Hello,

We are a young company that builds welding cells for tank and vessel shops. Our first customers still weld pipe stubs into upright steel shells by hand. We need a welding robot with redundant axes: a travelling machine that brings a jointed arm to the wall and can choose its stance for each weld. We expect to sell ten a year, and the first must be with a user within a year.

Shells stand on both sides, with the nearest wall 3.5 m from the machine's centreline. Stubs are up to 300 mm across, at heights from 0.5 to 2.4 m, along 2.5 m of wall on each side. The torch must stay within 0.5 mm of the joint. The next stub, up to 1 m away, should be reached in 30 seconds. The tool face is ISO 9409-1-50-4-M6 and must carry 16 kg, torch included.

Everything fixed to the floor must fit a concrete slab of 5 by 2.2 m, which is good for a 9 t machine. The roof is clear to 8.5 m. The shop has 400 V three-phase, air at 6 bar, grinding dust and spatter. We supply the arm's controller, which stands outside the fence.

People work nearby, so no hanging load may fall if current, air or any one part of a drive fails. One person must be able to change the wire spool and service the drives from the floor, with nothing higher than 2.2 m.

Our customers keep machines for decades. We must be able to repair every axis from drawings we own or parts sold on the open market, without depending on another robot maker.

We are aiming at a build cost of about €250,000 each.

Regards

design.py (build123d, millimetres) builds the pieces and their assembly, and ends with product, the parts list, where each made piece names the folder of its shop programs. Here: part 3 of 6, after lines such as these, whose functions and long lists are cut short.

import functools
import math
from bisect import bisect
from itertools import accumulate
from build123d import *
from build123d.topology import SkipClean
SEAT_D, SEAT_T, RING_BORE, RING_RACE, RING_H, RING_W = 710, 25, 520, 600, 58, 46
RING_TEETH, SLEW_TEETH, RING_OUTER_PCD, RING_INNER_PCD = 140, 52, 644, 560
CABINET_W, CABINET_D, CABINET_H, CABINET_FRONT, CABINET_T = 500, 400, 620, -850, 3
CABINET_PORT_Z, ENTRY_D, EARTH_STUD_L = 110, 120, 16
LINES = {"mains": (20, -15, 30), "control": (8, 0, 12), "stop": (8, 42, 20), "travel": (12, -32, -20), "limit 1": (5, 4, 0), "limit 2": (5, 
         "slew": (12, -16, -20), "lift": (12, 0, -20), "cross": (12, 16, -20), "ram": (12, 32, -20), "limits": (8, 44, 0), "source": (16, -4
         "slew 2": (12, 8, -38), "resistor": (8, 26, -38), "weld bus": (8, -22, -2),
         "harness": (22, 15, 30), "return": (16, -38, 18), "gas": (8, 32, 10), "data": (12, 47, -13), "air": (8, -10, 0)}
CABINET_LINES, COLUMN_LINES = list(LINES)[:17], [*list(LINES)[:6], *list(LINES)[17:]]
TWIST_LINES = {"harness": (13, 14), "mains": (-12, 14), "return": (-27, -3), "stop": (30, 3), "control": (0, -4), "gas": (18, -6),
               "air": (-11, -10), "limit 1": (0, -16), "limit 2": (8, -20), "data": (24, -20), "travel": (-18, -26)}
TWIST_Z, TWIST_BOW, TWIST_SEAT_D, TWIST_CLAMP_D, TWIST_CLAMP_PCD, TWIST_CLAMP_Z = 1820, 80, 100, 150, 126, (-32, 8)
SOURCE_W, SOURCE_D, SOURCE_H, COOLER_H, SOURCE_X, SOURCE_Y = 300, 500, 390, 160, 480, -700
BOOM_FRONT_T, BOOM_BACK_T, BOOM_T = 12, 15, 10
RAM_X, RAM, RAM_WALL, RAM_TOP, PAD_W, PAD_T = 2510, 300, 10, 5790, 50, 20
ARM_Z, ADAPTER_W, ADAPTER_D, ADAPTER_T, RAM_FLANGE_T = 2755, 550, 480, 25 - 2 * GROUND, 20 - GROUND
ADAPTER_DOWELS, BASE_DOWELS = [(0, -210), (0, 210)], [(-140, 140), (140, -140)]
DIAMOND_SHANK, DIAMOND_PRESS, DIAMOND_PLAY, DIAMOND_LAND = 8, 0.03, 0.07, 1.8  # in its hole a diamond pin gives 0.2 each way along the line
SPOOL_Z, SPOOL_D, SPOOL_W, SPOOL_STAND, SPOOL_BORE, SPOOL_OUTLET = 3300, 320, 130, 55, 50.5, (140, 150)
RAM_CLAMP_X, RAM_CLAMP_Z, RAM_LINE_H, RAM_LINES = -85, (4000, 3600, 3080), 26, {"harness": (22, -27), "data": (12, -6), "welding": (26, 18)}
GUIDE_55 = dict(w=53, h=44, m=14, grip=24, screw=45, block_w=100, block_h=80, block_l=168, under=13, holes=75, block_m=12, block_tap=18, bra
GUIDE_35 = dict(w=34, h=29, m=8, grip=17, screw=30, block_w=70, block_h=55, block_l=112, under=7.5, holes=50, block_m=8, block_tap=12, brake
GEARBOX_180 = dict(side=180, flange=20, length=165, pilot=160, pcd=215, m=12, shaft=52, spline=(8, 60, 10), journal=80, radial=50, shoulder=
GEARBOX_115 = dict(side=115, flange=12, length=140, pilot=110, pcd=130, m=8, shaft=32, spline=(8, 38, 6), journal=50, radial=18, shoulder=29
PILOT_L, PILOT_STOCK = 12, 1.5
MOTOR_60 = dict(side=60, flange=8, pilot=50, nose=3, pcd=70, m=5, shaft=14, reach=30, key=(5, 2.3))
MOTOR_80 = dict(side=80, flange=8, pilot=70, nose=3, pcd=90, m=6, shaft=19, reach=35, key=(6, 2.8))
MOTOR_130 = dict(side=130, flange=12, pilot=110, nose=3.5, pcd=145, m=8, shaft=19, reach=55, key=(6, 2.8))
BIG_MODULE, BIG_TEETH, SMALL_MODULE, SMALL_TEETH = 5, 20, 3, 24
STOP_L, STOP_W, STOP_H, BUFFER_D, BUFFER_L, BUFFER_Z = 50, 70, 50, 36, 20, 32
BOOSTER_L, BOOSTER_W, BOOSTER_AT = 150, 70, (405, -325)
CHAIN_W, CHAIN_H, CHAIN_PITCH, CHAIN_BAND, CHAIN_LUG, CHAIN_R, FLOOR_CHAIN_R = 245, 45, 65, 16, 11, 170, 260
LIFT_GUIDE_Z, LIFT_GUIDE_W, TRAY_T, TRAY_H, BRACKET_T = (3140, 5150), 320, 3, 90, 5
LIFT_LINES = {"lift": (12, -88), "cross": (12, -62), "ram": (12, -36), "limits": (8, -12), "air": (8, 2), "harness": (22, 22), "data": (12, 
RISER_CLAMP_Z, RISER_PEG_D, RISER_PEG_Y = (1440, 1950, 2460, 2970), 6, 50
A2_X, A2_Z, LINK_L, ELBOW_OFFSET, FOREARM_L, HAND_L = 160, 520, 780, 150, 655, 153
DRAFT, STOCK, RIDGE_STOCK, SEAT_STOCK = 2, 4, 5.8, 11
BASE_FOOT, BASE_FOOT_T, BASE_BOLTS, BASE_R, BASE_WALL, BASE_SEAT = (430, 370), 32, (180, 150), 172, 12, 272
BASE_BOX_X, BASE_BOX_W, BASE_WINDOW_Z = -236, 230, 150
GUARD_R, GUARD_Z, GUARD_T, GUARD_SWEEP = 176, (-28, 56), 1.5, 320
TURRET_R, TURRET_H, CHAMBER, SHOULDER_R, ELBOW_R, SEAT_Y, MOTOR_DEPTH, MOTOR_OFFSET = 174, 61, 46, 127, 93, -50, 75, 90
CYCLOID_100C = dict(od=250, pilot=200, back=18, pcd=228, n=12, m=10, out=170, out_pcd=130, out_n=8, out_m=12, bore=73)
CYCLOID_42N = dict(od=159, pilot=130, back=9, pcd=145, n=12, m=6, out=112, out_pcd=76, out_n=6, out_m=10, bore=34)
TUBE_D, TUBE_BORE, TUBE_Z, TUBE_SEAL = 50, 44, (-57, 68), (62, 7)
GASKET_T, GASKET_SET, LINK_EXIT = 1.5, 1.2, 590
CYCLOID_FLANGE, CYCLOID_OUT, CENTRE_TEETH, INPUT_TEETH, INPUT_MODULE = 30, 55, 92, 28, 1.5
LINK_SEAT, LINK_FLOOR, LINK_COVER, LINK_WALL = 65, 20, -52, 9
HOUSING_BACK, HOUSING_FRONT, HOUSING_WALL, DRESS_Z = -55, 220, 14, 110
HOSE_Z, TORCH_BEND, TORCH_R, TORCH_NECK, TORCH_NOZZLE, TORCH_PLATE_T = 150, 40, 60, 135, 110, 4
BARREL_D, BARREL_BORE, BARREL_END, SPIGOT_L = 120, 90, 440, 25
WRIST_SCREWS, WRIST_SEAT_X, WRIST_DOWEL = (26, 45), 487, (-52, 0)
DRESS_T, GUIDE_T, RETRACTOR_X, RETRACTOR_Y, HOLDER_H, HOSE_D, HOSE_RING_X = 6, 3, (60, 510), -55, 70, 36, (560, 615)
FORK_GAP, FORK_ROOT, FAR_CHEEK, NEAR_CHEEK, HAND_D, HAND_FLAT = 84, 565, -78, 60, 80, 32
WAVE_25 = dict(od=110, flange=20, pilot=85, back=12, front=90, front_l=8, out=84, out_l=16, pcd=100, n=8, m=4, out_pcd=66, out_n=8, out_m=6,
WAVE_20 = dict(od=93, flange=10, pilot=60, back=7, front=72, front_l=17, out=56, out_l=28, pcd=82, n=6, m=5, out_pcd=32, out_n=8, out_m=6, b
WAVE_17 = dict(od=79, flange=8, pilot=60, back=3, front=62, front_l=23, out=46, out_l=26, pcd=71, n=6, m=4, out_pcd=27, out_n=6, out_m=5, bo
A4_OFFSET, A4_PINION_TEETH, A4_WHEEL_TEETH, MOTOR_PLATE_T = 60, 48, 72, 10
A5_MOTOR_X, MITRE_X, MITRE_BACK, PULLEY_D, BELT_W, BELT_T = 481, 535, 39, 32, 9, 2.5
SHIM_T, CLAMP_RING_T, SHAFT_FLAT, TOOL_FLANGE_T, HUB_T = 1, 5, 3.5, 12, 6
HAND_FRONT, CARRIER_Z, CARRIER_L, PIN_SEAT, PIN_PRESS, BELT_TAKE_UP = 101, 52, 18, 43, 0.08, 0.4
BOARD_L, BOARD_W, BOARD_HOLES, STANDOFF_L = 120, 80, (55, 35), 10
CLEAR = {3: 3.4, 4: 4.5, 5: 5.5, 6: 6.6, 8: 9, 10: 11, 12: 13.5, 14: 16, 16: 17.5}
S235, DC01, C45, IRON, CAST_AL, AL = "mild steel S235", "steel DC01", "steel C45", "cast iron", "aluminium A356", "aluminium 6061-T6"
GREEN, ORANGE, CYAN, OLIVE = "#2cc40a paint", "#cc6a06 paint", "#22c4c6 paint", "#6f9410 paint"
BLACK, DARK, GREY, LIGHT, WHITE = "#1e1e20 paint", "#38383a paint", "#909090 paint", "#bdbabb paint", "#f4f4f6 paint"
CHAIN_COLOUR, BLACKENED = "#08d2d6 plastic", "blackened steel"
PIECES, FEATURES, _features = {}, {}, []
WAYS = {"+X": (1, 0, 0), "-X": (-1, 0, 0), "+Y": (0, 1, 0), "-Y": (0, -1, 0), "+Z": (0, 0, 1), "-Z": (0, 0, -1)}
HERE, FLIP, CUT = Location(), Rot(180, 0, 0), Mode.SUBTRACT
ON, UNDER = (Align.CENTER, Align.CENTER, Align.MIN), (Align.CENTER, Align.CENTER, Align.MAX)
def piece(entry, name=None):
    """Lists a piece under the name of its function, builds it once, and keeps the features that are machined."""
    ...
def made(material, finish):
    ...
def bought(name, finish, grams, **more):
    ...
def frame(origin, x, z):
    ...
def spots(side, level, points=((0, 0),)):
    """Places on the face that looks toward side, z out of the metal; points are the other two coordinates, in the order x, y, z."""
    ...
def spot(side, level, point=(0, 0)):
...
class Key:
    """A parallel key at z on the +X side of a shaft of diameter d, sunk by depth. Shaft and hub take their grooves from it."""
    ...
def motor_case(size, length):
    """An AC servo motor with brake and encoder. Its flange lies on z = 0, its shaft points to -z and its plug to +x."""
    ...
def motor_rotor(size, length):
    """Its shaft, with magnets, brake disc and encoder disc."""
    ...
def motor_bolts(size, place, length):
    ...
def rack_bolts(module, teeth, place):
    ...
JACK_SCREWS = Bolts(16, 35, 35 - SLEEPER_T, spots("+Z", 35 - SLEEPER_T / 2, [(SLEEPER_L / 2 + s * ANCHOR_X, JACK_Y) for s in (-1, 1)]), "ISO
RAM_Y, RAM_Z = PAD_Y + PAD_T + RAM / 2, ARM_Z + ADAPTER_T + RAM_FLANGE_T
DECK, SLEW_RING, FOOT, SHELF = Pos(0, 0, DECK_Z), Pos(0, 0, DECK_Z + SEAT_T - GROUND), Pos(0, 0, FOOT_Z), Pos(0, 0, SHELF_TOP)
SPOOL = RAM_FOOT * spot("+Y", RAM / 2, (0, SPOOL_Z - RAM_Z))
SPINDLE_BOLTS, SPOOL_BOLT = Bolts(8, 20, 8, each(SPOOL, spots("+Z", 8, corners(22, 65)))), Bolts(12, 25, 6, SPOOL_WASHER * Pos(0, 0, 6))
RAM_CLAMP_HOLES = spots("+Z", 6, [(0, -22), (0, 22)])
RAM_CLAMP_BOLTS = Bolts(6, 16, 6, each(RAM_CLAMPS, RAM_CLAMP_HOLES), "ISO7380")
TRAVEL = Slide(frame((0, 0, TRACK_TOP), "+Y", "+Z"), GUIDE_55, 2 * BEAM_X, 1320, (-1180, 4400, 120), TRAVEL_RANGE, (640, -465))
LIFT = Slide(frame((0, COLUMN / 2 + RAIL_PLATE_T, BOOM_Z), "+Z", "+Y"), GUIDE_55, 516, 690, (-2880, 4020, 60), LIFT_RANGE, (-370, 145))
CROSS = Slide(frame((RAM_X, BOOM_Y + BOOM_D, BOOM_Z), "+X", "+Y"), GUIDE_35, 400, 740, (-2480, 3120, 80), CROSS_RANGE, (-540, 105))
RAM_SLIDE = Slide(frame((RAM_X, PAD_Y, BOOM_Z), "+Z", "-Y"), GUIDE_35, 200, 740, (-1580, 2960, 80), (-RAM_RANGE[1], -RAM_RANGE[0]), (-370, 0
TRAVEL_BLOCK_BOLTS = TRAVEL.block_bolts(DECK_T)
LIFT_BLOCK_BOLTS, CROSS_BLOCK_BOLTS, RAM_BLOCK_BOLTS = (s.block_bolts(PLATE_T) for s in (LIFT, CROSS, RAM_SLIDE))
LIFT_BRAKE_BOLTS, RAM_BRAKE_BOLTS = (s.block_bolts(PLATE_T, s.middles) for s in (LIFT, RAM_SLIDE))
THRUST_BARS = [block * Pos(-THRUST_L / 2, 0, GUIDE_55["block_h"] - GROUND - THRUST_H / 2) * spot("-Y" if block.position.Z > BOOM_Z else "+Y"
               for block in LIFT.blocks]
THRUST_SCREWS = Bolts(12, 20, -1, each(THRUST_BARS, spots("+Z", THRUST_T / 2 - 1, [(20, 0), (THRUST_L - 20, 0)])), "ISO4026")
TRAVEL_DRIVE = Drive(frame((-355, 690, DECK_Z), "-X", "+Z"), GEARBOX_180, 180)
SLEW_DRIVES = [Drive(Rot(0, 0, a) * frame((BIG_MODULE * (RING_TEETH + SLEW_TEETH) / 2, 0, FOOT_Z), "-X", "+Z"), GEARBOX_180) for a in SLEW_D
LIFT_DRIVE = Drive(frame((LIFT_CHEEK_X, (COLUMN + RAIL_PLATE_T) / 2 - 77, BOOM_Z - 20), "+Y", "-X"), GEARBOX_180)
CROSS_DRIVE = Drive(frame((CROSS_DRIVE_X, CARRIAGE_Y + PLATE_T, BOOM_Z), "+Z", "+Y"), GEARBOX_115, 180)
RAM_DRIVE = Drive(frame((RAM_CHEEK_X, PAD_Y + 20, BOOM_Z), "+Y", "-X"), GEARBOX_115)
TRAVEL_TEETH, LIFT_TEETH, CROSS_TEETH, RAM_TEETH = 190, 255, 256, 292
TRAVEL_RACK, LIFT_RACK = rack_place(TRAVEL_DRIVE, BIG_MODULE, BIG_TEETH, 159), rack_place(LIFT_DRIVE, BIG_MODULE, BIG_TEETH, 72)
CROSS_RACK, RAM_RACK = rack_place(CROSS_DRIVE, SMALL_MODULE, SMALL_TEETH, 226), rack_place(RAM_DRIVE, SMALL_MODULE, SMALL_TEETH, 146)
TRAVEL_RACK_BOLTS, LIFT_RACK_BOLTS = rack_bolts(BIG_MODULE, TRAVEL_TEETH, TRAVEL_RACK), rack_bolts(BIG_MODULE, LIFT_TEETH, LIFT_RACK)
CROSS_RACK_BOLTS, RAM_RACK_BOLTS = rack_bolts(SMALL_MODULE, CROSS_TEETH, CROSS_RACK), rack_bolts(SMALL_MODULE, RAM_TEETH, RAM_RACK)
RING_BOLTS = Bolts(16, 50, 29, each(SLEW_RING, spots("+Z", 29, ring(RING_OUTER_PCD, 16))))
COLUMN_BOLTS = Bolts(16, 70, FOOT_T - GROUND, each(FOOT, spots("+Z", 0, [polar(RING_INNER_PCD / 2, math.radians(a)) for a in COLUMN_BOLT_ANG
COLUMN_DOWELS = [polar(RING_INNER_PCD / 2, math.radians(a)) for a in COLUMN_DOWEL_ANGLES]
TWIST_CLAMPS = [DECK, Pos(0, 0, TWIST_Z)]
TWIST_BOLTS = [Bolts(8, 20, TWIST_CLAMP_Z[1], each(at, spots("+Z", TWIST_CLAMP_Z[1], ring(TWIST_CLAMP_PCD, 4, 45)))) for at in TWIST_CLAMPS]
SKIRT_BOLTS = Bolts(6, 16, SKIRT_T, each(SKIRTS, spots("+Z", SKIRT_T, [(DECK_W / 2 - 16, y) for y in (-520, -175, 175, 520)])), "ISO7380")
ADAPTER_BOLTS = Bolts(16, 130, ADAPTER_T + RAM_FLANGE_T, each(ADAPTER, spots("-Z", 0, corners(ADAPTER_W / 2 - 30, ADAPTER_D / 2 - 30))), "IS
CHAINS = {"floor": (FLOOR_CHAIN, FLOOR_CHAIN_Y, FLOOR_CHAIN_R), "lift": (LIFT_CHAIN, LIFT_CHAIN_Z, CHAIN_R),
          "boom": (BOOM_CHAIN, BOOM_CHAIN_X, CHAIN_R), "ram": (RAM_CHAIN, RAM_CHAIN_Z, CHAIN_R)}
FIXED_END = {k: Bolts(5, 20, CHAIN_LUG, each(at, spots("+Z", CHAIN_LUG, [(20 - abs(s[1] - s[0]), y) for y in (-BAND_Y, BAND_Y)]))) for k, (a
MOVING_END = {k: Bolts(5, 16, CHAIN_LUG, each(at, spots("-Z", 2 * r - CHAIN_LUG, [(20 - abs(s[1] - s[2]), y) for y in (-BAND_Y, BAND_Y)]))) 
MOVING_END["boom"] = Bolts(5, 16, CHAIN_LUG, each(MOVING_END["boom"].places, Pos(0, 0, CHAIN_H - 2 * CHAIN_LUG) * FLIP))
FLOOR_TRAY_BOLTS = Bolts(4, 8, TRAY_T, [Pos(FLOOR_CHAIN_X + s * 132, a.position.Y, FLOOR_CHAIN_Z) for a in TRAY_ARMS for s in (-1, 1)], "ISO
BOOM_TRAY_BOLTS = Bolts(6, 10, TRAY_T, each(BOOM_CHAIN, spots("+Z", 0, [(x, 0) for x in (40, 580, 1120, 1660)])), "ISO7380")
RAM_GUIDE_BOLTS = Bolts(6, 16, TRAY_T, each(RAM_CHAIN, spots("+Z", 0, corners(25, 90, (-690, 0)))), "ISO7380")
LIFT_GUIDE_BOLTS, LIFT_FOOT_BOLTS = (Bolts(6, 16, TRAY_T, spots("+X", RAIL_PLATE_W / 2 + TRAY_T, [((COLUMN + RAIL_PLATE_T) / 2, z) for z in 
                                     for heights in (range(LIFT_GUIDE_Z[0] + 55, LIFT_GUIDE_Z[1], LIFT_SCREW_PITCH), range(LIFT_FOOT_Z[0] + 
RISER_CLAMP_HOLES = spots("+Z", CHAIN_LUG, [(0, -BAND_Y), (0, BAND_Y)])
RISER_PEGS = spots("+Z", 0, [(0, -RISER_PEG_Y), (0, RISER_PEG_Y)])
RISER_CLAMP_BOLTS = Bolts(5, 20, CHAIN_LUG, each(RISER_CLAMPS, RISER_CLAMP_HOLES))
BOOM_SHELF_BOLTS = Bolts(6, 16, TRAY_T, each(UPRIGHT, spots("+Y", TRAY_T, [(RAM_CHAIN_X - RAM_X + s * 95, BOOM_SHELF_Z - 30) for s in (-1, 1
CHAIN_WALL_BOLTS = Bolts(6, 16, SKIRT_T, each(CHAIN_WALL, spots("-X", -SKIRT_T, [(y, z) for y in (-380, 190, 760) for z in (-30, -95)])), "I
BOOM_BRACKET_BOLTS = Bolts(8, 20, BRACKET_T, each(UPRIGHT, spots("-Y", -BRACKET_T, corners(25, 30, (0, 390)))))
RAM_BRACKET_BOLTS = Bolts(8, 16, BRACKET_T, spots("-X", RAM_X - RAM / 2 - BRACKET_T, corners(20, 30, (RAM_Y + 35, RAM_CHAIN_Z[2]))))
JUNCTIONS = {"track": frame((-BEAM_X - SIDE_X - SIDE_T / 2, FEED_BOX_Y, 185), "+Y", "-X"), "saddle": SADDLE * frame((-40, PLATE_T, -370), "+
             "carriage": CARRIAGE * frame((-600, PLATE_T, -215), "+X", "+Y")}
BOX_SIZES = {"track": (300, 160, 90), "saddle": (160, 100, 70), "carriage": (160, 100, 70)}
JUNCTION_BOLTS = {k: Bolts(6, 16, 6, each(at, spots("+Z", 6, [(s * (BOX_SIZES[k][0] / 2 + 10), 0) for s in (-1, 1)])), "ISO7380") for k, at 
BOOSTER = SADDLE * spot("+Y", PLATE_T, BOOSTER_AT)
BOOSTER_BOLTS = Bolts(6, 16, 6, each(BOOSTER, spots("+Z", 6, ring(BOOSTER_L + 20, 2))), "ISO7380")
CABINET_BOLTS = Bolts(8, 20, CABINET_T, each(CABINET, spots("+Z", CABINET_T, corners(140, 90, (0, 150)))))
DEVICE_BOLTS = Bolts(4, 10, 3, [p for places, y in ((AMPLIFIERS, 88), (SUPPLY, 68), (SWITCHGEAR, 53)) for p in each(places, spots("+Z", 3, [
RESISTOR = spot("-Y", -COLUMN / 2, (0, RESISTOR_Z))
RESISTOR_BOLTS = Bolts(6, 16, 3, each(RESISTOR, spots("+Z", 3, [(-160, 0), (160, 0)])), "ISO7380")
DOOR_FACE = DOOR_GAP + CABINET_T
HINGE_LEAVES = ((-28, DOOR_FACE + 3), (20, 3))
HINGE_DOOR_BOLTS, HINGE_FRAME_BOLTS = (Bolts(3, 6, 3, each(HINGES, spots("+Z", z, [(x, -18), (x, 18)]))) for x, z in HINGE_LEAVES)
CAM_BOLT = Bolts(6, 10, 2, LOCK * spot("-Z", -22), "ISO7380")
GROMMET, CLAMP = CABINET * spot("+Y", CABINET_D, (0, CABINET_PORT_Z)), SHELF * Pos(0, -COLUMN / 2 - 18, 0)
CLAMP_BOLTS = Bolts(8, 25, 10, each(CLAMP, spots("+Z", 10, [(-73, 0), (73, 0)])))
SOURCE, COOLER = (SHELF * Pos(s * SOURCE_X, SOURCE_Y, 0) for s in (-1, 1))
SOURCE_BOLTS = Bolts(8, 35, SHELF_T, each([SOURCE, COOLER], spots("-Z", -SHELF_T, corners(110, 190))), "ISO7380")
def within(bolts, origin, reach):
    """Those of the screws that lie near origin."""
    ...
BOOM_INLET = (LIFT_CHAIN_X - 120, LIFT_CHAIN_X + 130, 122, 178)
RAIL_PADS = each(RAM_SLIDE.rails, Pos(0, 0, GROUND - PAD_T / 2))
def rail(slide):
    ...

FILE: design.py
def guide_block(g, length):
    w, h = g["w"] / 2, g["h"]
    side = [(w + 0.05, 0), (w + 0.05, 0.4 * h), (0.75 * w, 0.5 * h), (0.75 * w, 0.6 * h), (w + 0.05, 0.74 * h), (w + 0.05, h + 0.05)]
    with BuildPart() as p:
        box(-0.36 * length, 0.36 * length, -g["block_w"] / 2, g["block_w"] / 2, g["under"], g["block_h"])
        prism("X", -length / 2, length / 2, oblong(1 - g["block_w"] / 2, g["block_w"] / 2 - 1, g["under"], g["block_h"] - 8), 4)
        prism("X", -length / 2, length / 2, side + [(-y, z) for y, z in side[::-1]], mode=CUT)
        tap(spots("+Z", g["block_h"], corners(g["holes"] / 2, g["holes"] / 2)), g["block_m"], g["block_tap"])
    return p.part


@bought("profile rail size 55 x 4400, holes at 120", "steel", 66000)
def make_track_rail():
    return rail(TRAVEL)


@bought("profile rail size 55 x 4020, holes at 60", "steel", 56000)
def make_column_rail():
    return rail(LIFT)


@bought("profile rail size 35 x 3120, holes at 80", "steel", 19700)
def make_boom_rail():
    return rail(CROSS)


@bought("profile rail size 35 x 2960, holes at 80", "steel", 18600)
def make_ram_rail():
    return rail(RAM_SLIDE)


@bought("linear guide block size 55, with end wipers", "#b01410 plastic", 4900)
def make_large_guide_block():
    return guide_block(GUIDE_55, GUIDE_55["block_l"])


@bought("linear guide block size 35, with end wipers", "#b01410 plastic", 1450)
def make_small_guide_block():
    return guide_block(GUIDE_35, GUIDE_35["block_l"])


# Two brakes grip the rails of each upright slide, whatever becomes of its drive: 40 kN for the boom's 22, and 20 kN for the ram's 8.
@bought("rail safety brake size 55, spring-applied, 20 kN, opened by air at 20 bar, with 24 V valve and switch", BLACKENED, 9000)
def make_lift_rail_brake():
    return guide_block(GUIDE_55, GUIDE_55["brake_l"])


@bought("rail safety brake size 35, spring-applied, 10 kN, opened by air at 20 bar, with 24 V valve and switch", BLACKENED, 3300)
def make_ram_rail_brake():
    return guide_block(GUIDE_35, GUIDE_35["brake_l"])


@bought("air-driven pressure booster 1:4 with regulator, 6 bar in, set to 20 bar, ports G1/4", "aluminium", 1000)
def make_pressure_booster():
    """Makes the rail brakes' 20 bar from shop air"""
    with BuildPart() as p:
        prism("X", -BOOSTER_L / 2, BOOSTER_L / 2, oblong(-BOOSTER_W / 2, BOOSTER_W / 2, 0, BOOSTER_W), 12)
        prism("Z", 0, BOOSTER_BOLTS.grip, centred(BOOSTER_L + 40, 30), 6)
        rod(36, BOOSTER_W, BOOSTER_W + 35)
        BOOSTER_BOLTS.clear(BOOSTER)
    return p.part


def rack(module, teeth):
    """Its pitch line is the x axis, and it begins in the middle of a gap."""
    pitch, lean = math.pi * module, math.tan(math.radians(20))
    tooth = [(pitch / 4 - 1.25 * module * lean, -1.25 * module), (pitch / 4 + module * lean, module)]
    tooth += [(pitch - x, y) for x, y in tooth[::-1]]
    bolts = rack_bolts(module, teeth, HERE)
    with BuildPart() as p:
        prism("Z", 0, 10 * module, [(0, -9 * module), (0, -1.25 * module), *[(k * pitch + x, y) for k in range(teeth) for x, y in tooth],
                                    (teeth * pitch, -1.25 * module), (teeth * pitch, -9 * module)])
        bolts.clear(sunk=10 * module - bolts.grip)
    return p.part


@bought("gear rack module 5, 50 x 50 x 2985, hardened", "steel", 51000)
def make_travel_rack():
    return rack(BIG_MODULE, TRAVEL_TEETH)


@bought("gear rack module 5, 50 x 50 x 4006, hardened", "steel", 68000)
def make_lift_rack():
    return rack(BIG_MODULE, LIFT_TEETH)


@bought("gear rack module 3, 30 x 30 x 2413, hardened", "steel", 14800)
def make_cross_rack():
    return rack(SMALL_MODULE, CROSS_TEETH)


@bought("gear rack module 3, 30 x 30 x 2752, hardened", BLACKENED, 16900)
def make_ram_rack():
    return rack(SMALL_MODULE, RAM_TEETH)


def gearbox_case(size):
    side, length = size["side"], size["length"]
    with BuildPart() as p:
        prism("Z", 0, size["flange"], centred(side, side), 6)
        turned([*broken(size["pilot"] - 0.06, -PILOT_L, 0, 1)[:2], (size["pilot"] - 0.06, 0), (0.95 * side, 0), (0.95 * side, 0.6 * length), (0.7 * side, 0.68 * length), (0.7 * side, length - 35)])
        prism("Z", length - 35, length, centred(84, 84), 10)
        rod(size["journal"] + 0.1, -PILOT_L, 0.25 * length, mode=CUT)
        rod(0.7 * side + 1, 0.25 * length - 0.2, 0.52 * length + 0.2, mode=CUT)
        rod(36.1, 0.5 * length, length, mode=CUT)
        rod(MOTOR_80["pilot"], length - 4, length, mode=CUT)
        drill(spots("+Z", size["flange"], ring(size["pcd"], 4, 45)), CLEAR[size["m"]], size["flange"])
        motor_bolts(MOTOR_80, Pos(0, 0, length), 20).tap()
    return p.part


def gearbox_shaft(size):
    end, d, length = 1 - size["shoulder"] - size["face"], size["shaft"] - 0.02, size["length"]
    with BuildPart() as p:
        turned([(d - 2, end), (d, end + 1), (d, -size["shoulder"]), (size["journal"], -size["shoulder"]), (size["journal"], 0.25 * length), (0.7 * size["side"], 0.25 * length), (0.7 * size["side"], 0.44 * length)])
        splines(size, end + 1, -size["shoulder"])
        tap(spot("-Z", end), size["end_m"], 24)
    return p.part


def gearbox_input(size):
    length = size["length"]
    with BuildPart() as p:
        turned([(60, 0.44 * length + 0.2), (60, 0.52 * length), (36, 0.52 * length), (36, length - 5)], [(0, 0.44 * length + 0.2), (0, length - 36), (19, length - 36), (19, length - 5)])
        keyway(19, MOTOR_80["key"], length - 36, length - 5)
    return p.part


def gearbox(title, size, ratio, grams):
    """The case, the output shaft and the input sun of one planetary gearbox."""
    name = f"planetary gearbox size {size['side']} for rack drives, {ratio}:1, low backlash, with splined shaft in taper-roller bearings for {size['radial']} kN"
    return [piece({"bought": name, "finish": finish, "grams": round(share * grams)}, f"{title} {part}")(functools.wraps(make)(functools.partial(make, size)))
            for part, make, finish, share in (("gearbox", gearbox_case, GREY, 0.73), ("gearbox shaft", gearbox_shaft, "steel", 0.24), ("gearbox sun", gearbox_input, "steel", 0.03))]


TRAVEL_RATIO, HEAVY_RATIO, LIGHT_RATIO, AXIS_MOTOR_L, RAM_MOTOR_L = 200, 700, 140, 160, 185
TRAVEL_GEARBOX, HEAVY_GEARBOX, LIGHT_GEARBOX = gearbox("Travel", GEARBOX_180, TRAVEL_RATIO, 27000), gearbox("Heavy", GEARBOX_180, HEAVY_RATIO, 27000), gearbox("Light", GEARBOX_115, LIGHT_RATIO, 9000)
SERVO_750 = "AC servo motor 400 V 750 W 2.39 Nm, with 24 V 3.2 Nm holding brake and absolute encoder"
SERVO_1000 = "AC servo motor 400 V 1 kW 3.18 Nm, with 24 V 3.8 Nm holding brake and absolute encoder"
SLEW_BEARING = "crossed-roller slewing bearing 710 x 520 x 58, sealed, 140 outer teeth of module 5"


@bought(SERVO_750, BLACK, 2600)
def make_axis_motor():
    return motor_case(MOTOR_80, AXIS_MOTOR_L)


@bought(SERVO_750, "steel", 900)
def make_axis_rotor():
    return motor_rotor(MOTOR_80, AXIS_MOTOR_L)


@bought(SERVO_1000, BLACK, 3200)
def make_ram_motor():
    return motor_case(MOTOR_80, RAM_MOTOR_L)


@bought(SERVO_1000, "steel", 1100)
def make_ram_rotor():
    return motor_rotor(MOTOR_80, RAM_MOTOR_L)


def race(d):
    return [(d, 18), (d + 18, 27), (d, 36)]


@bought(SLEW_BEARING, BLACKENED, 34000)
def make_slew_outer_ring():
    with BuildPart() as p:
        turned([(SEAT_D, 0), (SEAT_D, RING_W)], [(RING_RACE + 0.1, 0), *race(RING_RACE + 0.1), (RING_RACE + 0.1, RING_W)])
        hobbed(BIG_MODULE, RING_TEETH, 0, RING_W)
        RING_BOLTS.clear(OUTER_RING, sunk=RING_W - RING_BOLTS.grip)
    return p.part


OUTER_RING = SLEW_RING * Rot(0, 0, 180 / RING_TEETH)


@bought(SLEW_BEARING, BLACKENED, 25000)
def make_slew_inner_ring():
    with BuildPart() as p:
        turned([(RING_RACE, RING_H - RING_W), *race(RING_RACE), (RING_RACE, RING_H)], [(RING_BORE, RING_H - RING_W), (RING_BORE, RING_H)])
        COLUMN_BOLTS.tap(SLEW_RING)
        dowel_hole(spot("+Z", RING_H, COLUMN_DOWELS[0]), 12, 20)
        dowel_hole(spot("+Z", RING_H, COLUMN_DOWELS[1]), DIAMOND_SHANK, 22)
    return p.part


def chain_band(length, r, inset, width, mode=Mode.ADD):
    with BuildSketch(Plane.XZ) as band:
        with Locations((0, r)):
            Circle(r - inset)
            Circle(r - CHAIN_H + inset, mode=CUT)
            Rectangle(2 * r, 2 * r, align=(Align.MAX, Align.CENTER), mode=CUT)
        with Locations((0, 2 * r - CHAIN_H / 2)):
            Rectangle(length, CHAIN_H - 2 * inset, align=(Align.MAX, Align.CENTER))
    extrude(band.sketch, amount=width / 2, both=True, mode=mode)


def link_seams(places):
    with Locations(*each(places, [Pos(0, 0, s * CHAIN_H / 2) for s in (-1, 1)])):
        Box(3, CHAIN_W, 3, mode=CUT)


def chain_fixed(name):
    at, (fixed, bend, _), _ = CHAINS[name]
    length, inside = abs(bend - fixed), CHAIN_W / 2 - CHAIN_BAND
    with BuildPart() as p:
        box(-length, 0, -CHAIN_W / 2, CHAIN_W / 2, 0, CHAIN_H)
        box(-length, 0, -inside, inside, 7, CHAIN_H - 3, CUT)
        box(-length, 0, -inside, inside, 0, 4, CUT)
        link_seams([Pos(-x, 0, CHAIN_H / 2) for x in range(CHAIN_PITCH // 2, length - 40, CHAIN_PITCH)])
        FIXED_END[name].clear(at, sunk=CHAIN_H - FIXED_END[name].grip)
    return p.part


def chain_moving(name):
    """The bend and the run that the slide tows; the bend rolls off on the fixed run, and is drawn as one with its links"""
    at, (_, bend, moving), r = CHAINS[name]
    length = abs(bend - moving)
    with BuildPart() as p:
        chain_band(length, r, 0, CHAIN_W)
        chain_band(length, r, 3, CHAIN_W - 2 * CHAIN_BAND, CUT)
        box(-1, r, -CHAIN_W, CHAIN_W, -1, CHAIN_H + 0.5, CUT)
        link_seams([Pos(-x, 0, 2 * r - CHAIN_H / 2) for x in range(CHAIN_PITCH // 2, length - 40, CHAIN_PITCH)]
                   + [Pos(0, 0, r) * Rot(0, a, 0) * Pos(0, 0, r - CHAIN_H / 2) for a in range(12, 125, round(math.degrees(CHAIN_PITCH / r)))])
        MOVING_END[name].clear(at, sunk=CHAIN_H - MOVING_END[name].grip)
    return p.part


def chain(name):
    """The fixed and the moving part of one closed energy chain, at 3.4 kg a metre."""
    _, (fixed, bend, moving), r = CHAINS[name]
    lengths = abs(bend - fixed), abs(bend - moving) + round(math.pi * r)
    unit = f"energy chain 245 x 45, with lids that open, bend {r}, {round(sum(lengths) / CHAIN_PITCH)} links"
    return [piece({"bought": unit, "finish": CHAIN_COLOUR, "material": "PA6", "grams": round(3.4 * length)}, f"{name.capitalize()} chain {part}")(functools.wraps(make)(functools.partial(make, name)))
            for part, make, length in zip(("run", "loop"), (chain_fixed, chain_moving), lengths)]


@bought("polyurethane rubber buffer 36 x 20, 90 Shore A, with M8 stud", "black rubber", 45)
def make_buffer():
    with BuildPart() as p:
        turned([(8, -12), (8, 0), (BUFFER_D, 0), (BUFFER_D, BUFFER_L - 3), (BUFFER_D - 6, BUFFER_L)])
        _features.append(dict(kind="stud", at=HERE, d=8, depth=12))
    return p.part


@bought("inductive proximity sensor M18x1, 24 V, normally closed", "nickel", 70)
def make_overtravel_sensor():
    with BuildPart() as p:
        turned([(17, 0), (18, 0.5), (18, 72), (12, 72), (12, 84)])
        _features.append(dict(kind="stud", at=Pos(0, 0, 72), d=18, depth=72))
    return p.part


def terminal_box(name):
    w, h, depth = BOX_SIZES[name]
    with BuildPart() as p:
        prism("Z", 0, depth, centred(w, h), 8)
        prism("Z", 0, 6, centred(w + 40, 30), 6)
        if name == "track":  # the main switch's handle
            rod(64, depth, depth + 8, Pos(-90, 0, 0))
            prism("Z", depth + 8, depth + 28, oblong(-97, -83, -30, 30), 4)
        JUNCTION_BOLTS[name].clear(JUNCTIONS[name])
    return p.part


@bought("sensor junction box 160 x 100 x 70, IP65, 24 V, with keyed M12 sockets", GREY, 700)
def make_junction_box():
    return terminal_box("saddle")


@bought("feed box 300 x 160 x 90, IP65, with lockable main switch and circuit breaker 400 V 40 A, glands, keyed sockets, a 500 A welding socket, gas and air couplings", GREY, 3500)
def make_feed_box():
    return terminal_box("track")


def device(w, h, depth):
    with BuildPart() as p:
        prism("Z", 0, depth, centred(w, h), 3)
        box(-12, 12, -h / 2 - 16, h / 2 + 16, 0, 3)
        box(-w / 4, w / 4, -h / 3, h / 3, depth, depth + 12)
        drill(spots("+Z", 3, [(0, s * (h / 2 + 8)) for s in (-1, 1)]), CLEAR[4], 3)
    return p.part


@bought("servo amplifier 400 V 1 kW, 8 A peak, with safe torque off, braking chopper and DC link terminals", "#30343a plastic", 1600)
def make_servo_amplifier():
    return device(55, 160, 170)


@bought("power supply 400 V to 24 V 10 A, with fuse", "aluminium", 900)
def make_power_supply():
    return device(60, 120, 120)


@bought("safety contactor 400 V 40 A with mirror contact, coil 24 V with suppressor", "grey plastic", 600)
def make_contactor():
    return device(45, 90, 100)


@bought("safety relay 24 V, two channels, PL e, with monitored reset, and instant and delayed force-guided contacts of 6 A", "yellow plastic", 350)
def make_safety_relay():
    return device(45, 90, 100)


@bought("circuit breaker, three poles, 400 V 16 A", "grey plastic", 380)
def make_branch_breaker():
    return device(54, 90, 100)


@bought("circuit breaker, three poles, 400 V 25 A", "grey plastic", 380)
def make_source_breaker():
    return device(54, 90, 100)


@bought("circuit breaker, two poles, 400 V 4 A", "grey plastic", 250)
def make_supply_breaker():
    return device(36, 90, 100)


@bought("braking resistor 100 ohm 600 W, in a guard, with thermal switch", "aluminium", 2200)
def make_braking_resistor():
    with BuildPart() as p:
        prism("X", -150, 150, oblong(-60, 60, 0, 60), 4)
        prism("Z", 0, 3, centred(340, 60), 6)
        RESISTOR_BOLTS.clear(RESISTOR)
    return p.part


@bought("split cable clamp for lines of 22, 12 and 26, with rubber inserts", "black plastic", 90)
def make_ram_clamp():
    with BuildPart() as p:
        prism("Y", -12, 12, oblong(-44, 38, 0, 46), 4)
        prism("Z", 0, RAM_CLAMP_BOLTS.grip, centred(30, 62), 4)
        for d, x in RAM_LINES.values():
            rod(d, -12, 12, spot("+Y", 0, (x, RAM_LINE_H)), CUT)
        drill(RAM_CLAMP_HOLES, CLEAR[RAM_CLAMP_BOLTS.m], RAM_CLAMP_BOLTS.grip)
    return p.part


@bought("split round cable clamp for a hole of 100, flanged, with rubber inserts for 11 lines of 5 to 22", "black plastic", 420)
def make_twist_clamp():
    (bottom, top), d = TWIST_CLAMP_Z, TWIST_SEAT_D - 2
    with BuildPart() as p:
        turned([*broken(d, bottom, 0, 2)[:2], (d, 0), (TWIST_CLAMP_D, 0), (TWIST_CLAMP_D, top)])
        for line, place in TWIST_LINES.items():
            rod(LINES[line][0], bottom, top, Pos(*place), CUT)
        TWIST_BOLTS[0].clear(TWIST_CLAMPS[0])
    return p.part


@bought("split bar cable clamp 245 x 42, with two locating pegs, and rubber inserts for 8 lines of 8 to 26", "black plastic", 230)
def make_riser_clamp():
    inside = CHAIN_W / 2 - CHAIN_BAND - 4
    with BuildPart() as p:
        prism("X", -12, 12, oblong(-inside, inside, 0, CHAIN_H - 3), 4)
        prism("Z", 0, RISER_CLAMP_BOLTS.grip, centred(24, CHAIN_W), 4)
        rod(RISER_PEG_D, -TRAY_T, 0, RISER_PEGS)
        for d, lane in LIFT_LINES.values():
            rod(d, -12, 12, spot("+X", 0, (lane, CHAIN_H / 2)), CUT)
        drill(RISER_CLAMP_HOLES, CLEAR[RISER_CLAMP_BOLTS.m], RISER_CLAMP_BOLTS.grip)
    return p.part


@bought("insulated spool spindle 50, with foot", BLACK, 1600)
def make_spool_spindle():
    end = SPOOL_STAND + SPOOL_W - 1
    with BuildPart() as p:
        prism("Z", 0, SPINDLE_BOLTS.grip, centred(70, 160), 8)
        turned([(66, 0), (66, SPOOL_STAND), (50, SPOOL_STAND), (50, end - 1), (48, end)])
        SPINDLE_BOLTS.clear(SPOOL)
        tap(spot("+Z", end), SPOOL_BOLT.m, 24)
    return p.part


@bought("closed spool case with braked hub and conduit outlet, with a 15 kg spool S 300 of 1.2 mm wire", "black plastic", 17500)
def make_wire_spool():
    with BuildPart() as p:
        turned(broken(SPOOL_D, SPOOL_STAND, SPOOL_STAND + SPOOL_W, 8), broken(SPOOL_BORE, SPOOL_STAND, SPOOL_STAND + SPOOL_W, -1))
        rod(24, 0, SPOOL_OUTLET[1], spot("+Y", 0, (SPOOL_OUTLET[0], SPOOL_STAND + SPOOL_W / 2)))
    return p.part


@bought("emergency stop switch 22 mm, two channels, 24 V 6 A", "red plastic", 60)
def make_stop_button():
    with BuildPart() as p:
        turned([(22, -45), (22, -CABINET_T - 3), (23.2, -CABINET_T), (22.2, -CABINET_T), (22.2, 0), (30, 0), (30, 14), (40, 14), (40, 22), (30, 27)])
    return p.part


@bought("membrane cable gland plate 120 for 3 mm sheet, pierced for each cable", "black rubber", 110, material="rubber EPDM")
def make_cable_grommet():
    with BuildPart() as p:
        turned([(ENTRY_D - 1, -CABINET_T - 4), (ENTRY_D + 2, -CABINET_T), (ENTRY_D, -CABINET_T), (ENTRY_D, 0), (ENTRY_D + 14, 0), (ENTRY_D + 10, 4)])
        for d, x, z in map(LINES.get, CABINET_LINES):
            rod(d, -10, 10, Pos(x, -z, 0), CUT)
    return p.part


@bought("self-adhesive grommet strip for 10 mm plate, 620 long", "black rubber", 30, material="rubber EPDM")
def make_boom_grommet():
    x0, x1, y0, y1 = BOOM_INLET
    with BuildPart() as p:
        for inset, top, mode in ((0.1, 0, Mode.ADD), (-4, -BOOM_T, Mode.ADD), (3, 0, CUT)):
            prism("Z", -BOOM_T - 2, top, oblong(x0 + inset, x1 - inset, y0 + inset, y1 - inset), 25 - inset, mode)
    return p.part


@bought("stacking cable clamp 120 x 165, with rubber inserts", "black plastic", 420)
def make_cable_clamp():
    with BuildPart() as p:
        prism("Y", -12, 12, oblong(-60, 60, 0, CABINET_PORT_Z + 55), 4)
        box(-85, 85, -12, 12, 0, CLAMP_BOLTS.grip)
        for d, x, z in map(LINES.get, COLUMN_LINES):
            rod(d, -12, 12, spot("+Y", 0, (x, CABINET_PORT_Z + z)), CUT)
        CLAMP_BOLTS.clear(CLAMP)
    return p.part


@bought("snap-in quarter-turn lock 22 mm", BLACK, 70)
def make_door_lock():
    with BuildPart() as p:
        turned([(20, -20), (22, -CABINET_T - 3), (23.2, -CABINET_T), (22.2, -CABINET_T), (22.2, 0), (50, 0), (46, 6), (24, 6), (24, 3), (12, 3), (12, 9)])
        box(-4.5, 4.5, -4.5, 4.5, -21.8, -20)
        tap(spot("-Z", -21.8), CAM_BOLT.m, 12)
    return p.part


@made(DC01, "zinc steel")
def make_lock_cam():
    with BuildPart() as p:
        folded("Y", -12, 12, [(14, -21), (-45, -21), (-45, -DOOR_FACE - CABINET_T)], 2)
        box(-4.6, 4.6, -4.6, 4.6, -22, -20, CUT)
    return p.part


@bought("screw-on cabinet hinge 70 x 60, cranked 5", GREY, 90)
def make_door_hinge():
    with BuildPart() as p:
        box(-38, 0, -30, 30, DOOR_FACE, DOOR_FACE + 3)
        box(0, 30, -30, 30, 0, 3)
        rod(9, -40, 40, spot("+Y", 0, (0, 5)))
        drill([spot("+Z", z, (x, y)) for x, z in HINGE_LEAVES for y in (-18, 18)], CLEAR[3], 3)
    return p.part


def welder_case(h):
    with BuildPart() as p:
        prism("X", -SOURCE_W / 2, SOURCE_W / 2, oblong(-SOURCE_D / 2, SOURCE_D / 2, 0, h), 18)
        for z in range(35, h - 50, 55):
            prism("X", 12 - SOURCE_W / 2, SOURCE_W / 2 - 12, [(-SOURCE_D / 2, z), (18 - SOURCE_D / 2, z + 36), (-SOURCE_D / 2, z + 40)], mode=CUT)
        within(SOURCE_BOLTS, SOURCE, SOURCE_W).tap(SOURCE)
    return p.part


@bought("pulsed MIG welding power source, 400 V three-phase, 400 A, with fieldbus interface and gas valve", "#56785c paint", 36000)
def make_welding_source():
    return welder_case(SOURCE_H)


@bought("torch water cooler 400 V 300 W", "#56785c paint", 13000)
def make_torch_cooler():
    return welder_case(COOLER_H)


@bought("sensor lock nut M18x1", "nickel", 8)
def make_sensor_nut():
    with BuildPart() as p:
        prism("Z", 0, 4, ring(27.7, 6))
        tap(spot("+Z", 4), 18, 4, True)
    return p.part


@bought("earth stud M6 for stud welding, with nut and toothed washer", "copper", 12, material=S235)
def make_earth_stud():
    with BuildPart() as p:
        turned([(13, 0), (13, 4), (6, 4), (6, EARTH_STUD_L)])
        prism("Z", 4, 9, ring(11.5, 6))
    return p.part

@piece({"bought": f"STANDOFF M3x{STANDOFF_L}"})
def make_standoff():
    with BuildPart() as p:
        turned([(4.2, 0), (4.2, STANDOFF_L)], [(3, 0), (3, STANDOFF_L)])
    return p.part


# ======== Arm: frames and screws ========
ARM = Pos(RAM_X, RAM_Y, ARM_Z) * FLIP
BASE_PINS = [ARM * Pos(x, y, -20) * Rot(0, 0, math.degrees(math.atan2(y, x))) for x, y in BASE_DOWELS]
TURRET = ARM * Pos(0, 0, BASE_SEAT + CYCLOID_OUT)
SHOULDER_Z = A2_Z - BASE_SEAT - CYCLOID_OUT
LINK = ARM * frame((A2_X, SEAT_Y - CYCLOID_OUT - LINK_SEAT, A2_Z), "+Z", "+Y")
ELBOW = ARM * Pos(A2_X, 0, A2_Z + LINK_L + ELBOW_OFFSET)
HAND = ELBOW * frame((FOREARM_L, 0, 0), "-Z", "+X")
FLANGE = HAND * Pos(0, 0, HAND_L)
# A reducer's frame lies on the back of its flange, z toward its output; a motor's on its flange, z toward its encoder.
A1_GEAR = TURRET * frame((0, 0, 0), "-X", "-Z")
A2_GEAR = TURRET * frame((A2_X, SEAT_Y, SHOULDER_Z), "-X", "-Y")
A3_GEAR = ELBOW * frame((0, SEAT_Y, -ELBOW_OFFSET), "-X", "-Y")
A4_GEAR = ELBOW * spot("+X", HOUSING_FRONT)
A5_GEAR = ELBOW * spot("+Y", -HAND_FLAT - WAVE_20["flange"] - WAVE_20["out_l"], (FOREARM_L, 0))
A6_GEAR = HAND * Pos(0, 0, HAND_FRONT)
A1_SHAFT, A2_SHAFT = each([A1_GEAR, A2_GEAR], Pos(MOTOR_OFFSET, 0, -MOTOR_DEPTH) * Rot(0, 180, 0))
A1_MOTOR, A2_MOTOR, A3_MOTOR = A1_SHAFT * Rot(0, 0, 90), A2_SHAFT * Rot(0, 0, 90), A3_GEAR * Pos(0, 0, -MOTOR_DEPTH) * FLIP
MOTOR_PLATE = ELBOW * Pos(HOUSING_BACK, 0, 0)
A4_SHAFT = MOTOR_PLATE * frame((-MOTOR_PLATE_T, A4_OFFSET, 0), "-Y", "-X")
A4_MOTOR = MOTOR_PLATE * frame((-MOTOR_PLATE_T, A4_OFFSET, 0), "-Z", "-X")
A4_TUBE = MOTOR_PLATE * spot("+X", 0) * Rot(0, 0, 180 / A4_WHEEL_TEETH)
A4_INPUT, LINER_GUIDE = A4_TUBE * Pos(0, 0, HOUSING_FRONT - HOUSING_BACK), MOTOR_PLATE * spot("-X", -MOTOR_PLATE_T)
A4_WHEEL, A4_PINION = A4_TUBE * Pos(0, 0, 2), A4_SHAFT * Pos(0, 0, -MOTOR_PLATE_T - 2) * FLIP
BARREL = A4_GEAR * Pos(0, 0, WAVE_25["flange"] + WAVE_25["out_l"])
BARREL_L = BARREL_END - HOUSING_FRONT - WAVE_25["flange"] - WAVE_25["out_l"]
A5_MOTOR = ELBOW * frame((A5_MOTOR_X, 0, 0), "+Z", "-X")
MITRE_1, CROSS_SHAFT = ELBOW * frame((MITRE_X, 0, 0), "+Z", "-X"), ELBOW * frame((MITRE_X, 0, 0), "-X", "-Y")
MITRE_2 = CROSS_SHAFT * Rot(0, 0, 9)
BELT = ELBOW * spot("-Y", FAR_CHEEK - 2, (MITRE_X, 0))
PULLEYS = [MITRE_2 * Pos(0, 0, 2 - FAR_CHEEK), BELT * Pos(FOREARM_L - MITRE_X, 0, 0)]
A4_WHEEL_KEY, A4_INPUT_KEY = Key(32, 11, 5, 3, 14, 1.9), Key(30, HOUSING_FRONT - HOUSING_BACK - 12, 5, 3, 14, 1.9)
MITRE_KEY, PULLEY_KEY = Key(14, 28, 5, 5, 14, 3), Key(12, 89, 4, 4, 12, 2.5)
WRIST_PIN = ELBOW * spot("+Y", HAND_FLAT, (FOREARM_L, 0))
CARRIER = HAND * Pos(0, 0, CARRIER_Z)
PANEL = ARM * frame((BASE_BOX_X - GASKET_SET, 0, BASE_WINDOW_Z), "-Y", "-X")
LINK_CAPS = each(LINK, spots("-Z", LINK_COVER, [(0, 0), (LINK_L, 0)]))
INDEX_PIN = TURRET * spot("-Z", 0, (196, 0))
DRESS = ELBOW * Pos(0, 0, DRESS_Z)
FEEDER = ELBOW * spot("+Y", 72, (245, -52))
HOLDERS = [LINK_CAPS[0] * Pos(0, 0, 9), DRESS * spot("+Y", 92 + GUIDE_T / 2, (20, HOSE_Z - DRESS_Z))]
HOSE_END = FLANGE * spot("-Z", 0, (-HOSE_Z, 0))
# Grease ports, each in the frame of its piece
A1_PORTS = spots("+Z", TURRET_H - 2, [(-60, -110), (-60, 110)])
A2_PORTS = spots("+Y", SEAT_Y + MOTOR_DEPTH + STOCK, [(A2_X + 55, SHOULDER_Z + z) for z in (-50, 50)])
A3_PORTS = [Pos(0, -15, -ELBOW_OFFSET) * Rot(0, a, 0) * spot("-Z", -ELBOW_R) for a in (-45, 45)]
A4_PORTS = spots("-X", -MOTOR_PLATE_T, [(-37, 0), (20, -36)])
# Holes by which the castings are screwed down for machining
BASE_TOOLING = spots("+Z", BASE_FOOT_T + 2, corners(130, 168))
BASE_TOP_TOOLING = spots("+Z", BASE_SEAT + 3 + STOCK, ring(250, 6, 30))
TURRET_TOOLING = spots("+Z", TURRET_H, corners(60, 151))
HOUSING_TOOLING = spots("+Y", SEAT_Y + MOTOR_DEPTH + STOCK, ring(160, 4, 180, (0, -ELBOW_OFFSET))[:3])


def case_bolts(size, place, length):
    return Bolts(size["m"], length, CYCLOID_FLANGE, each(place, spots("+Z", CYCLOID_FLANGE, ring(size["pcd"], size["n"], 15))))


def output_bolts(size, place, length, grip):
    level = size["flange"] + size["out_l"] if "flange" in size else CYCLOID_OUT
    return Bolts(size["out_m"], length, grip, each(place, spots("+Z", level + grip, ring(size["out_pcd"], size["out_n"]))))


def wave_bolts(size, place, length, side="+Z"):
    return Bolts(size["m"], length, size["flange"], each(place, spots(side, size["flange"] * (side == "+Z"), ring(size["pcd"], size["n"], 180 / size["n"]))))


def cap_bolts(size, place):
    return Bolts(5, 16, 5, each(place, spots("+Z", 5, ring(size["out"] + 4, 6))), "ISO7380")


FOOT_BOLTS = Bolts(16, 55, BASE_FOOT_T, each(ARM, spots("+Z", BASE_FOOT_T, corners(*BASE_BOLTS))))
PANEL_BOLTS = Bolts(5, 12, 3 + GASKET_SET, each(PANEL, spots("+Z", 3, corners(84, 84))), "ISO7380")
A1_CASE_BOLTS, A2_CASE_BOLTS, A3_CASE_BOLTS = case_bolts(CYCLOID_100C, A1_GEAR, 45), case_bolts(CYCLOID_100C, A2_GEAR, 45), case_bolts(CYCLOID_42N, A3_GEAR, 45)
A1_OUT_BOLTS, A2_OUT_BOLTS, A3_OUT_BOLTS = output_bolts(CYCLOID_100C, A1_GEAR, 50, 30), output_bolts(CYCLOID_100C, A2_GEAR, 45, LINK_FLOOR + CLAMP_RING_T), output_bolts(CYCLOID_42N, A3_GEAR, 40, LINK_FLOOR + CLAMP_RING_T)
A1_MOTOR_BOLTS, A2_MOTOR_BOLTS, A3_MOTOR_BOLTS = (motor_bolts(MOTOR_130, place, 25) for place in (A1_MOTOR, A2_MOTOR, A3_MOTOR))
A4_MOTOR_BOLTS, A5_MOTOR_BOLTS = motor_bolts(MOTOR_60, A4_MOTOR, 16), motor_bolts(MOTOR_60, A5_MOTOR, 20)
A4_CASE_BOLTS, A5_CASE_BOLTS, A6_CASE_BOLTS = wave_bolts(WAVE_25, A4_GEAR, 30), wave_bolts(WAVE_20, A5_GEAR, 20, "-Z"), wave_bolts(WAVE_17, A6_GEAR, 16)
A4_OUT_BOLTS, A5_OUT_BOLTS, A6_OUT_BOLTS = output_bolts(WAVE_25, A4_GEAR, 20, 11), output_bolts(WAVE_20, A5_GEAR, 16, 9), output_bolts(WAVE_17, A6_GEAR, 12, HUB_T)
SHOULDER_CAP_BOLTS, ELBOW_CAP_BOLTS = cap_bolts(CYCLOID_100C, LINK_CAPS[0]), cap_bolts(CYCLOID_42N, LINK_CAPS[1])
MOTOR_PLATE_BOLTS = Bolts(5, 20, MOTOR_PLATE_T, each(MOTOR_PLATE, spots("-X", -MOTOR_PLATE_T, [(y, s * z) for y, z in ((-40, 41), (10, 52), (60, 46)) for s in (-1, 1)])))
WRIST_BOLTS = Bolts(6, 60, WRIST_SEAT_X - BARREL_END, each(ELBOW, spots("+X", WRIST_SEAT_X, corners(*WRIST_SCREWS))))
LINER_GUIDE_BOLTS = Bolts(3, 12, 4, each(LINER_GUIDE, spots("+Z", 4, ring(50, 2, 90))))
HUB_BOLTS = Bolts(4, 12, TOOL_FLANGE_T - 5, each(FLANGE, spots("+Z", -5, ring(52, 4, 22.5))))
CARTRIDGE_BOLTS = Bolts(4, 12, 4, each(CROSS_SHAFT, spots("+Z", 74, ring(56, 4, 45))))
COVER_POINTS = [(576, 0), (596, 0)]
BELT_COVER_BOLTS = Bolts(4, 30, 22, each(ELBOW, spots("-Y", FAR_CHEEK - 22, COVER_POINTS)))
CABLE_COVER_BOLTS = Bolts(4, 20, 12, each(ELBOW, spots("+Y", NEAR_CHEEK + 12, [(545, 14), (612, -18)])))
BRAKE_BOLTS = Bolts(3, 25, 20, each(CARRIER, spots("-Z", -20, ring(38, 2))))
ENCODER_BOLTS = Bolts(3, 12, 8, each(CARRIER, spots("-Z", -28, ring(23, 2, 90))))
TOOL_BOLTS = Bolts(6, 20, 12, each(FLANGE, spots("+Z", 12, ring(50, 4, 45))))  # ISO 9409-1-50-4-M6
GUARD_BOLTS = Bolts(5, 12, GUARD_R + GUARD_T - TURRET_R, [TURRET * Rot(0, 0, a) * spot("+X", GUARD_R + GUARD_T, (0, 25)) for a in (35, 130, 230, 325)], "ISO7380")
INDEX_BOLT = Bolts(10, 55, 40, INDEX_PIN * Pos(0, 0, 40))
DRESS_BOLTS = Bolts(8, 25, DRESS_T + GUIDE_T, each(DRESS, spots("+Z", DRESS_T + GUIDE_T, [(x, 0) for x in (25, 85, 145)])))
RETRACTOR_BOLTS = [Bolts(6, 16, 6 + GUIDE_T, DRESS * spot("+Z", DRESS_T + GUIDE_T + 6, (x, -14))) for x in (200, 480)]
FEEDER_BOLTS = Bolts(6, 16, DRESS_T, each(ELBOW, spots("-Y", 72 - DRESS_T, [(x, z) for x in (200, 300) for z in (-108, -76)])), "ISO7380")
SENSOR_BOLTS = Bolts(5, 12, 4, each(FLANGE, spots("-Z", 0, [(58, -14), (58, 14)])))
# Set screws keep the keyed hubs from sliding along; the place is the top of the screw.
A1_GRUB, A2_GRUB = (Bolts(5, 6, -1.5, place * spot("-X", -15.5, (0, -27)), "ISO4026") for place in (A1_SHAFT, A2_SHAFT))
A4_PINION_GRUB = Bolts(4, 6, -2, A4_PINION * spot("-X", -13, (0, 13)), "ISO4026")
A4_WHEEL_GRUB = Bolts(4, 6, -2, A4_WHEEL * spot("-X", -22, (0, 13)), "ISO4026")
A4_INPUT_GRUB = Bolts(4, 6, 0, A4_INPUT * spot("-X", -21, (0, -19)), "ISO4026")
MITRE_GRUBS = [Bolts(4, 6, -2, place * spot("-X", -13, (0, 32)), "ISO4026") for place in (MITRE_1, MITRE_2)]
PULLEY_GRUBS = [Bolts(4, 6, -2, place * spot("+Y", 12, (0, 3.5)), "ISO4026") for place in PULLEYS]
CARRIER_GRUBS, STATOR_GRUBS = (Bolts(5, 10, -1, [CARRIER * spot(side, 39 * sum(WAYS[side]), (0, z)) for side in ("+X", "-X")], "ISO4026") for z in (CARRIER_L / 2, 31))
A6_INPUT_GRUB = Bolts(3, 5, -0.5, A6_GEAR * spot("+X", SHAFT_FLAT + 5, (0, 10.5)), "ISO4026")


def hull(axis, start, end, circles, taper=DRAFT, mode=Mode.ADD):
    """The outline round circles (a, b, radius), given anticlockwise, extruded with draft."""
    touch = []
    for (a0, b0, r0), (a1, b1, r1) in zip(circles, circles[1:] + circles[:1]):
        touch.append(math.atan2(b1 - b0, a1 - a0) - math.acos((r0 - r1) / math.hypot(a1 - a0, b1 - b0)))
    on = lambda c, angle: Vector(c[0], c[1]) + Vector(polar(c[2], angle))
    with BuildSketch(plane_across(axis, start)) as outline:
        with BuildLine():
            for k, c in enumerate(circles):
                ThreePointArc(on(c, touch[k - 1]), on(c, touch[k - 1] + (touch[k] - touch[k - 1]) % math.tau / 2), on(c, touch[k]))
                Line(on(c, touch[k]), on(circles[(k + 1) % len(circles)], touch[k]))
        make_face()
    face = outline.sketch.face()
    extrude(face if face.normal_at().dot(Vector(WAYS["-+"[end > start] + axis])) > 0 else -face, amount=abs(end - start), taper=taper, mode=mode)


def ridged(a0, a1, reach):
    """An outline from a0 to a1 on the parting y = 0 that leans in by the draft to both sides, as (a, y)."""
    lean = reach * math.tan(math.radians(DRAFT / 1.5))
    return [(a0, 0), (a0 + lean, -reach), (a1 - lean, -reach), (a1, 0), (a1 - lean, reach), (a0 + lean, reach)]


def cone(d, z0, z1, at=HERE, mode=Mode.ADD):
    """A round boss or print of diameter d at z0 that narrows by the draft toward z1."""
    small = d / 2 - abs(z1 - z0) * math.tan(math.radians(DRAFT))
    with Locations(*each(at, Pos(0, 0, min(z0, z1)))):
        Cone(*((d / 2, small) if z1 > z0 else (small, d / 2)), abs(z1 - z0), align=ON, mode=mode)


def seal_seat(place, wall):
    """Where a centre tube passes through the link that its reducer turns"""
    bore(place, *TUBE_SEAL)
    lead_in(place, TUBE_SEAL[0])
    bore(place * Pos(0, 0, -TUBE_SEAL[1]), TUBE_D + 4, wall - TUBE_SEAL[1])


# ======== Arm: castings ========
@functools.cache
def base_core():
    """The room in the base, with its print under the foot."""
    with BuildPart() as p:
        for z in (BASE_SEAT - 23, -70):
            cone(2 * (BASE_R - BASE_WALL), -STOCK, z)
            prism("Z", -STOCK, z, oblong(BASE_BOX_X + 6, 0, BASE_WALL - BASE_BOX_W / 2, BASE_BOX_W / 2 - BASE_WALL), 16, taper=DRAFT)
        fillet(p.faces().sort_by(Axis.Z)[-1].edges(), 5)
        cone(CYCLOID_100C["out"], BASE_SEAT, BASE_SEAT - 33, mode=CUT)
    return p.part


@functools.cache
def base_skin():
    top = BASE_SEAT + 3 + STOCK
    with BuildPart() as p:
        cone(2 * BASE_R, -STOCK, top)
        fillet(p.edges().group_by(Axis.Z)[-1], 22)
        prism("Z", -STOCK, 262, oblong(BASE_BOX_X - 13, 0, -BASE_BOX_W / 2, BASE_BOX_W / 2), 14, taper=DRAFT)
        prism("Z", -STOCK, BASE_FOOT_T + 2, centred(*BASE_FOOT), 36, taper=DRAFT)
        fillet([e for e in p.edges().filter_by_position(Axis.Z, BASE_FOOT_T + 1.9, BASE_FOOT_T + 2.1) if e.geom_type == GeomType.CIRCLE and e.radius > 150], 6)
    return p.part


@made(IRON, DARK)
def make_arm_base():
    skin, core = base_skin(), base_core()
    with BuildPart() as p:
        add(skin)
        add(core, mode=CUT)
        skim("-Z", 0, (BASE_BOX_X - 15, BASE_FOOT[0] / 2, -BASE_FOOT[1] / 2, BASE_FOOT[1] / 2), STOCK)
        A1_OUT_BOLTS.clear(ARM, sunk=4, depth=33)
        skim("+Z", BASE_SEAT + 3, (-BASE_R, BASE_R, -BASE_R, BASE_R), STOCK)
        register(spot("+Z", BASE_SEAT + 3), CYCLOID_100C["out"], 3)
        seal_seat(spot("+Z", BASE_SEAT), 34)
        drill(BASE_TOP_TOOLING, CLEAR[6], 31)
        FOOT_BOLTS.clear(ARM, sunk=3)
        drill(BASE_TOOLING, CLEAR[6], BASE_FOOT_T + 2 + STOCK)
        dowel_hole(spots("-Z", 0, BASE_DOWELS), 12, 21)
        zero_mark(spot("+X", 164, (0, 240)))
        pocket("-X", BASE_BOX_X - 12, (-97, 97, BASE_WINDOW_Z - 97, BASE_WINDOW_Z + 97), 11, 12)
        pocket("-X", BASE_BOX_X, (-72, 72, BASE_WINDOW_Z - 76, BASE_WINDOW_Z + 76), 12, 18)
        PANEL_BOLTS.tap(ARM, through=16)
    return p.part


@functools.cache
def turret_casting():
    """Parted on y = 0. The A1 gear chamber and the neck are cored; the A2 chamber draws."""
    shoulder, neck = (A2_X, SHOULDER_Z, SHOULDER_R), [(50, 62, 30), (150, 62, 30)]
    with BuildPart() as drum:
        hull("Y", 0, SEAT_Y - STOCK, [shoulder, *neck])
        hull("Y", 0, SEAT_Y + MOTOR_DEPTH + STOCK, [shoulder, (30, SHOULDER_Z + 42, 30), (28, SHOULDER_Z - 45, 28), *neck])
        fillet(drum.faces().sort_by(Axis.Y)[-1].edges(), 14)
        prism("Y", 0, 32, oblong(-30, 27, 40, 127), 8, CUT, -DRAFT)  # cable way
    with BuildPart() as p:
        rod(2 * TURRET_R, -20, 100)
        box(0, 218, -24, 24, -20, 36)
        prism("Z", -20, 100, ridged(-260, 216, 200), mode=Mode.INTERSECT)
        prism("X", -260, 260, [(y, z) for z, y in ridged(-RIDGE_STOCK, TURRET_H, TURRET_R)], mode=Mode.INTERSECT)
        for y in (-68, 68):
            prism("Y", 0, y, oblong(-160, -22, 30, MOTOR_DEPTH + 5), 6, taper=DRAFT)
        add(drum.part)
        cone(CYCLOID_100C["pilot"] - 2 * STOCK, 10, -CHAMBER, TURRET.inverse() * A2_GEAR, CUT)
    return p.part


@functools.cache
def turret_core():
    with BuildPart() as p:
        rod(CYCLOID_100C["pilot"] - 2 * STOCK, -130, CHAMBER)
        rod(2 * TURRET_R - 48, 27, CHAMBER)
        prism("Y", -24, 14, [(40, 30), (156, 30), (184, 80), (110, 92), (62, 130), (40, 130)], 8)
    return p.part


def motor_seat(place, size):
    bore(place, size["pilot"], size["nose"] + 1)
    lead_in(place, size["pilot"])


@made(IRON, ORANGE)
def make_turret():
    raw, core, own = turret_casting(), turret_core(), TURRET.inverse()
    with BuildPart() as p:
        add(raw)
        add(core, mode=CUT)
        skim("-Z", 0, (-TURRET_R, 218, -TURRET_R, TURRET_R), RIDGE_STOCK + 0.2)
        drill(TURRET_TOOLING, CLEAR[6], TURRET_H + STOCK)
        bore(own * A2_GEAR * Pos(0, 0, STOCK + 1), CYCLOID_100C["od"] + 8, STOCK + 1)
        pocket("+Y", SEAT_Y + MOTOR_DEPTH + STOCK + 1, (-12, 147, SHOULDER_Z - 77, SHOULDER_Z + 77), 12, STOCK + 1)
        pocket("+Z", MOTOR_DEPTH + 6, (-172, -16, -80, 80), 12, 6)
        for gear, shaft, case, motor in ((A1_GEAR, A1_SHAFT, A1_CASE_BOLTS, A1_MOTOR_BOLTS), (A2_GEAR, A2_SHAFT, A2_CASE_BOLTS, A2_MOTOR_BOLTS)):
            register(own * gear, CYCLOID_100C["pilot"], 28)
            case.tap(TURRET)
            motor_seat(own * shaft, MOTOR_130)
            counterbore(own * gear * Pos(MOTOR_OFFSET, 0, 0), 48, MOTOR_DEPTH)
            motor.tap(TURRET)
            bore(own * gear * Pos(0, 0, -CHAMBER), TUBE_D + 0.1, -TUBE_Z[0] - CHAMBER)
            counterbore(own * gear * Pos(0, 0, TUBE_Z[0]), TUBE_BORE, 24)
        INDEX_BOLT.tap(TURRET)
        grease_port(A1_PORTS, TURRET_H - 2 - CHAMBER)
        grease_port(A2_PORTS, MOTOR_DEPTH + STOCK - CHAMBER)
        zero_mark(spot("+X", A2_X + SHOULDER_R - 1, (-44, SHOULDER_Z)))
        GUARD_BOLTS.tap(TURRET)
    return p.part


@made(DC01, DARK)
def make_turret_guard():
    with BuildPart() as p:
        with BuildSketch(Plane.XZ.rotated((0, 0, 180 - GUARD_SWEEP / 2))):
            Polygon(*oblong(GUARD_R, GUARD_R + GUARD_T, *GUARD_Z), align=None)
        revolve(axis=Axis.Z, revolution_arc=GUARD_SWEEP)
        GUARD_BOLTS.clear(TURRET, depth=2 * GUARD_T)
    return p.part


LINK_ENDS = dict(start=(122, "z"), end=(94, "z"))
LINK_HUBS = [(Pos(0, 0, 0), CYCLOID_100C), (Pos(LINK_L, 0, 0), CYCLOID_42N)]
